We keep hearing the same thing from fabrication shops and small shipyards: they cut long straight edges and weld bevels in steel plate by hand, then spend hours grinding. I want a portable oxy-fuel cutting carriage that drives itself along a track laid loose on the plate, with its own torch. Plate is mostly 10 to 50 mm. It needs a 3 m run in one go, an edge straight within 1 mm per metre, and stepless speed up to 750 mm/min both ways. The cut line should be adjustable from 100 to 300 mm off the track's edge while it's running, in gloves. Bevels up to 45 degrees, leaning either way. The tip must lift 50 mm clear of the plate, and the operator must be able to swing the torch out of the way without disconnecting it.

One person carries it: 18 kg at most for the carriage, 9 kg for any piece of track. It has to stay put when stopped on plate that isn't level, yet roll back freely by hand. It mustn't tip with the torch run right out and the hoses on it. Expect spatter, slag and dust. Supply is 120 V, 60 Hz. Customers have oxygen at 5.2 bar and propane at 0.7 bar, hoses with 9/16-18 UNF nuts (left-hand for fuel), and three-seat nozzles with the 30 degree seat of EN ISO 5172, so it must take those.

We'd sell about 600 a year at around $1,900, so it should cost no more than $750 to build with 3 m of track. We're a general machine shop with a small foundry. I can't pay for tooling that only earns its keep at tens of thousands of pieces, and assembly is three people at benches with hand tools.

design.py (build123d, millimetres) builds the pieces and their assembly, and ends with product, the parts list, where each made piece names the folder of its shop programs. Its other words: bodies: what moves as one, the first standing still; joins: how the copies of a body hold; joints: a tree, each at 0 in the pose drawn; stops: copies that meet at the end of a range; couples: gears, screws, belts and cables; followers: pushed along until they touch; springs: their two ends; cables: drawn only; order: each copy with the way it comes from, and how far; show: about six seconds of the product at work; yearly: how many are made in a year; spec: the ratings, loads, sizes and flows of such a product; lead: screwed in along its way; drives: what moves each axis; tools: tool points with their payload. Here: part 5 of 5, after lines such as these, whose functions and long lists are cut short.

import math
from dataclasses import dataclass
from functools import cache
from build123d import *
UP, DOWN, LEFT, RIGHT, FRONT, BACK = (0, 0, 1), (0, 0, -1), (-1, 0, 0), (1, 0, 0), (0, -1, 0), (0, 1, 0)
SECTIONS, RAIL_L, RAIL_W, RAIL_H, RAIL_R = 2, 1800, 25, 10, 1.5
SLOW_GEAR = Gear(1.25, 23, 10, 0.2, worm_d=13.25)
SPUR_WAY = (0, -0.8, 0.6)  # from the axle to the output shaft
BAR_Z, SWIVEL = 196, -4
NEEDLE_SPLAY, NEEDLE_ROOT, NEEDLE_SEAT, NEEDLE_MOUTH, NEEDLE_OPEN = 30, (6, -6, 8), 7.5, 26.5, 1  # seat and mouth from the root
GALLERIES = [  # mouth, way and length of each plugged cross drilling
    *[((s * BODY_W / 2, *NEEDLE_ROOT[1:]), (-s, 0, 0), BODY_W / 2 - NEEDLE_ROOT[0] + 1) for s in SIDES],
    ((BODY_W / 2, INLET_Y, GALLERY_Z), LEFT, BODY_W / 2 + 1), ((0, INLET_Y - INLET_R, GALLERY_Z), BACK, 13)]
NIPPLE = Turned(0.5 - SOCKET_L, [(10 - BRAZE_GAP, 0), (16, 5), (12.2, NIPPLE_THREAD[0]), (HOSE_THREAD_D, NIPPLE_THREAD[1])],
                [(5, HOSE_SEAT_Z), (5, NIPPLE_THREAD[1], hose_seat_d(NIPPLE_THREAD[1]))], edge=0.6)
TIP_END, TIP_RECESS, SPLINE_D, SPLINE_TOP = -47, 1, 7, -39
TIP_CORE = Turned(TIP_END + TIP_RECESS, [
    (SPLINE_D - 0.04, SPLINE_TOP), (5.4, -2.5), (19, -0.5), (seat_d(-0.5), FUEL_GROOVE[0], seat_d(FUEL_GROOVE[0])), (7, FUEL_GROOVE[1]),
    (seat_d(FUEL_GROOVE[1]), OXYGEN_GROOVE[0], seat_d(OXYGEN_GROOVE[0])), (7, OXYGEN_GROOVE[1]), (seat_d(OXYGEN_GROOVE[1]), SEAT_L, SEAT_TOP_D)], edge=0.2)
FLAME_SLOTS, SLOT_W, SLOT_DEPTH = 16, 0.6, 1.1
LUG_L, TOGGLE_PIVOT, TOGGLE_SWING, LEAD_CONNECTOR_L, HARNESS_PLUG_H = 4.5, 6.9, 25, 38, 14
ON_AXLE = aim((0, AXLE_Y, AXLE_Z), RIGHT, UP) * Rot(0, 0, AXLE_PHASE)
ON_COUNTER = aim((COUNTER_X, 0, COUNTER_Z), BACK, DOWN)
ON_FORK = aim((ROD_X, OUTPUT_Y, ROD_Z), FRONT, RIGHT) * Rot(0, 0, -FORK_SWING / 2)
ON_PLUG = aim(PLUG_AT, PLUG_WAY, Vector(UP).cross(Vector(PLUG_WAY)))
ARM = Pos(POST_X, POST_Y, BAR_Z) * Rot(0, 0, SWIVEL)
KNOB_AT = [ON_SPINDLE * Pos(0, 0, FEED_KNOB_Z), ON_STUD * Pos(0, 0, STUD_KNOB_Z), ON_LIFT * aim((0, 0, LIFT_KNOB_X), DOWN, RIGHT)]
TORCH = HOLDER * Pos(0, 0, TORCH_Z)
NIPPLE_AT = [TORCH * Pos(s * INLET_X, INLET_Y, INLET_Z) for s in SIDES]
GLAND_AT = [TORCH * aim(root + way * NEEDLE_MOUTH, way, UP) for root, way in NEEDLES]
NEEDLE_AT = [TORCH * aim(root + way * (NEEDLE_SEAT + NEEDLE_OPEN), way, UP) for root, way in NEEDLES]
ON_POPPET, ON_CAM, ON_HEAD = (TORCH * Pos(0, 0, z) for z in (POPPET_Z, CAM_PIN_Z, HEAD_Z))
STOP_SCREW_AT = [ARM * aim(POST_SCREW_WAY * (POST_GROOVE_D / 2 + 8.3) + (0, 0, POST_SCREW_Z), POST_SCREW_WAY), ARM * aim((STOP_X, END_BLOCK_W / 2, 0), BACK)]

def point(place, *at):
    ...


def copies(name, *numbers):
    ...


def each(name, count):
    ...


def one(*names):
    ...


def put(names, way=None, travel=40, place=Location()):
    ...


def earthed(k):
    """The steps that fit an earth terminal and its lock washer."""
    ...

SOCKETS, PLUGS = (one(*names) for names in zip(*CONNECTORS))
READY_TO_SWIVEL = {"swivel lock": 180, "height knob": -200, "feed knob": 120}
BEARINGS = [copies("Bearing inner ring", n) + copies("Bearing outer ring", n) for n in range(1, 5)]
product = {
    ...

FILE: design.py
    # The plunger, the stop, gib and rack screws, the fork bolts, and the screws of motor and retainers go in with thread-locking compound.
    # Before its lid goes on, the gearcase is filled to the top of the fast worm with 350 g of semi-fluid NLGI 00 worm gear grease; sealed bearings and bushes keep it in.
    # The torch's gas ways are degreased for oxygen after brazing, and tested under water at 8 bar before the barrel goes on.
    "order": [
        *[step for k in reversed(range(SECTIONS)) for step in (
            {"group": f"track section {k + 1}", "steps": [
                put(f"Rail-{2 * k + 1}"), put(copies("Tie", *range(4 * k + 1, 4 * k + 5)), RIGHT), put(f"Rail-{2 * k + 2}", RIGHT),
                put([f"Tongue-{k + 1}", f"Peg-{k + 1}"], UP)]},
            put(f"@track section {k + 1}", UP))],
        {"group": "fast shaft", "steps": [put("Fast worm-1"), put(BEARINGS[0], LEFT), put(BEARINGS[1], RIGHT)]},
        {"group": "keyed axle", "steps": [put("Axle-1"), put("Key-2", RIGHT, 10, ON_AXLE), put(BEARINGS[3], RIGHT)]},
        {"group": "keyed output shaft", "steps": [put("Output shaft-1"), put("Key-4", UP, 10)]},
        {"group": "drive", "steps": [
            put("Gearcase-1"), put(each("Dowel", 2), UP), put("@fast shaft", RIGHT, 120),
            put("Axle gear-1", UP, 100), put("@keyed axle", RIGHT, 140), put("Axle spacer-1", LEFT), put(BEARINGS[2], LEFT),
            # pinion, spring and wheel are lowered in turn onto the shaft's end as it advances; until the fork is in, the spring is slack
            {"put": ["Sliding pinion-1"], "path": [[8 * v for v in SPUR_WAY], [0, 0, 70]]}, put("Clutch spring-1", UP, 70), put("Slow worm wheel-1", UP, 70),
            put("@keyed output shaft", LEFT, 120),
            put("Thrust washer-1", LEFT), put("Shaft bush-1", LEFT), put("Thrust washer-2", RIGHT), put("Shaft bush-2", RIGHT), put("Drive pin-2", UP, 70),
            put("Thrust washer-3", FRONT), put("Shaft bush-3", FRONT), put("Fast worm wheel-1", UP, 60),
            {**put("Slow worm-1", BACK, 160), "lead": SLOW_GEAR.pitch, "at": point(ON_COUNTER)},
            put("Thrust washer-4", BACK), put("Shaft bush-4", BACK), put("Drive pin-1", UP),
            put(each("Bearing retainer", 2), LEFT), put(each("Retainer screw", 4), LEFT), put("Bearing retainer-3", RIGHT), put(copies("Retainer screw", 5, 6), RIGHT),
            put("Clutch fork-1", UP, 70), put("Clutch rod-1", FRONT, 200), put("Drive pin-3", BACK, 40, ON_FORK), put(each("Rod clip", 2), LEFT),
            put(one("Plunger body", "Plunger ball"), LEFT),
            put("Gasket-1", UP), put("Gearcase lid-1", UP), put(each("Lid screw", 4), UP),
            put(one("Motor stator", "Motor rotor"), RIGHT), put(each("Motor screw", 4), RIGHT, 110),
            put("Axle spacer-2", LEFT), put("Axle spacer-3", RIGHT), put(copies("Key", 1, 3), RIGHT, 80, ON_AXLE),
            put("Guide wheel-1", LEFT), put("Plain wheel-1", RIGHT), put("Circlip-1", LEFT), put("Circlip-2", RIGHT),
            put("Wheel hood-1", RIGHT), put(each("Hood screw", 2), RIGHT)]},
        {"group": "board", "steps": [put("Speed board-1"), put(SOCKETS, DOWN)]},
        {"group": "bottom cover", "steps": [put("Bottom cover-1"), put("Earth stud-3", UP), put("Stud washer-3", UP), *earthed(3), put("Earth nut-3", UP)]},
        {"group": "control panel", "steps": [
            put("Control panel-1"), put("Earth stud-1", BACK), put("Stud washer-1", BACK), *earthed(1), put("Earth nut-1", BACK),
            put(one("Potentiometer body", "Potentiometer shaft"), BACK), put("Potentiometer nut-1", FRONT), put("Panel seal-1", UP, 60)]},
        {"group": "mains panel", "steps": [
            put("Mains panel-1"), put("Earth stud-2", FRONT), put("Stud washer-2", FRONT), *earthed(2), put("Earth nut-2", FRONT),
            put("Mains inlet-1", FRONT), put("Inlet nut-1", BACK),
            {"put": one("Mains switch", "Mains toggle"), "path": [[0, -9.5, 0], [0, -15, -3.3]]}, put("Mains switch nut-1", BACK),
            put("Pilot lamp-1", BACK), put("Pilot lamp nut-1", FRONT), put("Fuse holder-1", BACK), put("Fuse holder nut-1", FRONT), put("Panel seal-2", UP, 60)]},
        {"group": "clutch lever", "steps": [put("Clutch lever-1"), put("Lever pin-2", BACK)]},
        *[step for n, wheel in ((1, "Guide idler-1"), (2, "Plain idler-1")) for step in (
            {"group": f"idler {n}", "steps": [put(wheel), put(f"Idler bush-{n}", LEFT)]},
            {"group": f"castor {n}", "steps": [put(f"Idler fork-{n}"), put(f"@idler {n}", DOWN), put(f"Idler pin-{n}", LEFT), put(f"Idler clip-{n}", DOWN)]})],
        {"group": "carriage", "steps": [
            put("Housing-1"), put(one("Direction switch", "Direction toggle"), DOWN, 120), put("Direction switch nut-1", UP),
            put(each("Wire clip", 3), DOWN, 110), put(each("Clip screw", 3), DOWN, 110), put("Transformer-1", DOWN, 110), put(each("Transformer screw", 4), DOWN, 110),
            put(each("Standoff", 4), DOWN, 110), put("@board", DOWN, 100), put(each("Board screw", 4), DOWN, 100),
            *earthed(0), put("Earth screw-1", DOWN, 110),
            {"put": ["@drive"], "path": [[0, 0, -4], [0, 8, 0], [0, 0, -110]]}, put(each("Gearcase bolt", 4), UP),
            put("@control panel", FRONT, 80), put("@mains panel", BACK, 90), put("Sill plate-1", FRONT, 60), put(each("Panel screw", 4), UP, 80),
            put(PLUGS, DOWN, 90), put("@castor 1", DOWN), put("@castor 2", DOWN), put(each("Fork washer", 2), UP, 80), put(each("Fork bolt", 2), UP, 90),
            put("@clutch lever", FRONT, 60), put("Lever pin-1", BACK, 50, ON_FORK), put("Speed knob-1", FRONT, 60), put("Knob set screw-1", UP),
            put("@bottom cover", DOWN), put(each("Cover screw", 4), DOWN), put(each("Shield spacer", 2), LEFT), put("Heat shield-1", LEFT), put(each("Shield screw", 2), LEFT),
            put("Rating plate-1", UP), put(each("Plate screw", 4), UP), put(each("Pad screw", 4), UP), put("Post-1", UP), put(each("Post screw", 4), UP, 70)]},
        put("@carriage", UP),
        {"group": "sleeve", "steps": [put("Arm sleeve-1"), put("Spindle bush-1", UP)]},
        put("@sleeve", UP), put("Stop screw-1", UP, 30, STOP_SCREW_AT[0]), put("Swivel lock screw-1", LEFT, 40, ARM),
        {"group": "bar", "steps": [put("Cross bar-1"), put("Feed rack-1", FRONT, 20, ARM), put(each("Feed rack screw", 2), FRONT, 20, ARM), put("Feed pinion-1", FRONT, 20, ARM)]},
        put("@bar", LEFT, 380, ARM), put("Stop screw-2", BACK, 20, ARM), *[put([f"Gib screw-{n}", f"Gib tip-{n}"], UP, 20) for n in (1, 2)],
        *[{"group": f"knob {n}", "steps": [put(shaft), put(f"Lobed knob-{n}", UP, 30, at), put(f"Knob pin-{n}", RIGHT, 40, at)]}
          for n, shaft, at in zip((1, 2, 3), one("Feed spindle", "Bevel stud", "Lift pinion"), KNOB_AT)],
        put("@knob 1", UP, 60), *[put(f"{name}-1", DOWN, 15) for name in ("Friction washer", "Wave washer", "Spindle nut")],
        put("Bevel bracket-1", LEFT, 40, ARM), put("Bracket bolt-1", UP), put("Bracket nut-1", DOWN, 20),
        *[{"group": f"stem {n}", "steps": [put(stem), put(f"O-ring-{n}", UP, 30, at)]}
          for n, stem, at in zip((1, 2, 3), [*each("Needle", 2), "Poppet-1"], [*NEEDLE_AT, ON_POPPET])],
        *[{"group": f"gland {n}", "steps": [put(f"Gland-{n}"), put(f"Gland ring-{n}", DOWN, 15, at)]} for n, at in enumerate(GLAND_AT, 1)],
        {"group": "bonnet", "steps": [put("Bonnet-1"), put("Bonnet ring-1", DOWN, 15)]},
        {"group": "barrel", "steps": [put("Barrel-1"), put("Lift rack-1", BACK, 20, ARM)]},
        {"group": "torch", "steps": [
            put("Valve body-1"), *[put(f"Gallery plug-{n}", tuple(-v for v in way), 10, TORCH) for n, (_, way, _) in enumerate(GALLERIES, 1)],
            put(one("Fuel nipple", "Oxygen nipple"), UP), put(one("Cutting tube") + each("Preheat tube", 2), DOWN), put("Torch head-1", DOWN),
            *[put([f"Check valve-{n}", f"Check ball-{n}"], UP) for n in (1, 2)],
            *[put(name, way, 45, at) for n, at in enumerate(NEEDLE_AT, 1)
              for name, way in ((f"@stem {n}", UP), (f"@gland {n}", UP), (f"Handwheel-{n}", UP), (f"Valve pin-{n}", RIGHT))],
            put("Poppet seat-1", UP), put("@stem 3", UP), put("Poppet spring-1", UP), put("@bonnet", UP), put("Cutting lever-1", UP), put("Valve pin-3", RIGHT, 40, ARM),
            put("@barrel", DOWN, 260), put("Barrel screw-1", FRONT, 20, ARM), put("Torch holder-1", DOWN, 170), put("Lift rack screw-1", BACK, 20, ARM),
            put("@knob 3", LEFT, 70, ARM), *[put(f"{name}-2", RIGHT, 50, ARM) for name in ("Friction washer", "Wave washer", "Spindle nut")],
            put(each("Collar screw", 2), LEFT, 40, ARM), put(one("Tip core", "Tip shell"), DOWN), put("Tip nut-1", DOWN, 65)]},
        put("@torch", LEFT, 60, ARM), put("Clamp washer-1", FRONT, 30, ARM), put("@knob 2", FRONT, 40, ARM),
        put(one("Fuel hose nut", "Fuel hose tail"), UP), put(one("Oxygen hose nut", "Oxygen hose tail"), UP),
        put("Lead connector-1", BACK), put("Mains plug-1", UP), put("Extension socket-1", UP, 30, ON_PLUG), put("Spark lighter-1", UP, 30),
    ],
    "show": [
        {"move": {**READY_TO_SWIVEL, "cutting oxygen": 90}, "seconds": 0.6},
        {"move": {"swivel": 45}, "seconds": 0.7},
        {"move": {"swivel": -SWIVEL}, "seconds": 0.6},
        {"move": {"feed knob": -400}, "seconds": 0.5},
        {"move": {"feed knob": 350, "bevel lock": 90}, "seconds": 0.7},
        {"move": {"bevel": 37.5, "swivel lock": 0}, "seconds": 0.7},
        {"move": {"height knob": 730, "bevel lock": 0, "speed": 90}, "seconds": 0.7},
        {"move": {"cutting oxygen": 0, "direction": -TOGGLE_SWING / 2}, "seconds": 0.4},
        {"move": {"travel": 450}, "seconds": 3, "steady": True},
    ],
    "spec": {
        "grams": 15000 + 7500 * SECTIONS, "volts": 120, "watts": 55,
        "flows": [
            {"of": "oxygen", "bar": 5.2, "in": point(NIPPLE_AT[1], 0, 0, NIPPLE.end), "out": point(ON_HEAD, 0, 0, TIP_CORE.start + 1),
             "open": {"cutting oxygen": 0}, "shut": {"cutting oxygen": 90, "oxygen valve": -360 * NEEDLE_OPEN}, "bore": 1.5},
            {"of": "propane", "bar": 0.7, "in": point(NIPPLE_AT[0], 0, 0, NIPPLE.end), "out": point(ON_HEAD, (SPLINE_D - SLOT_DEPTH) / 2, 0, TIP_CORE.start + 1),
             "open": {"fuel valve": 360}, "shut": {"fuel valve": -360 * NEEDLE_OPEN}, "bore": 0.5}]},
}
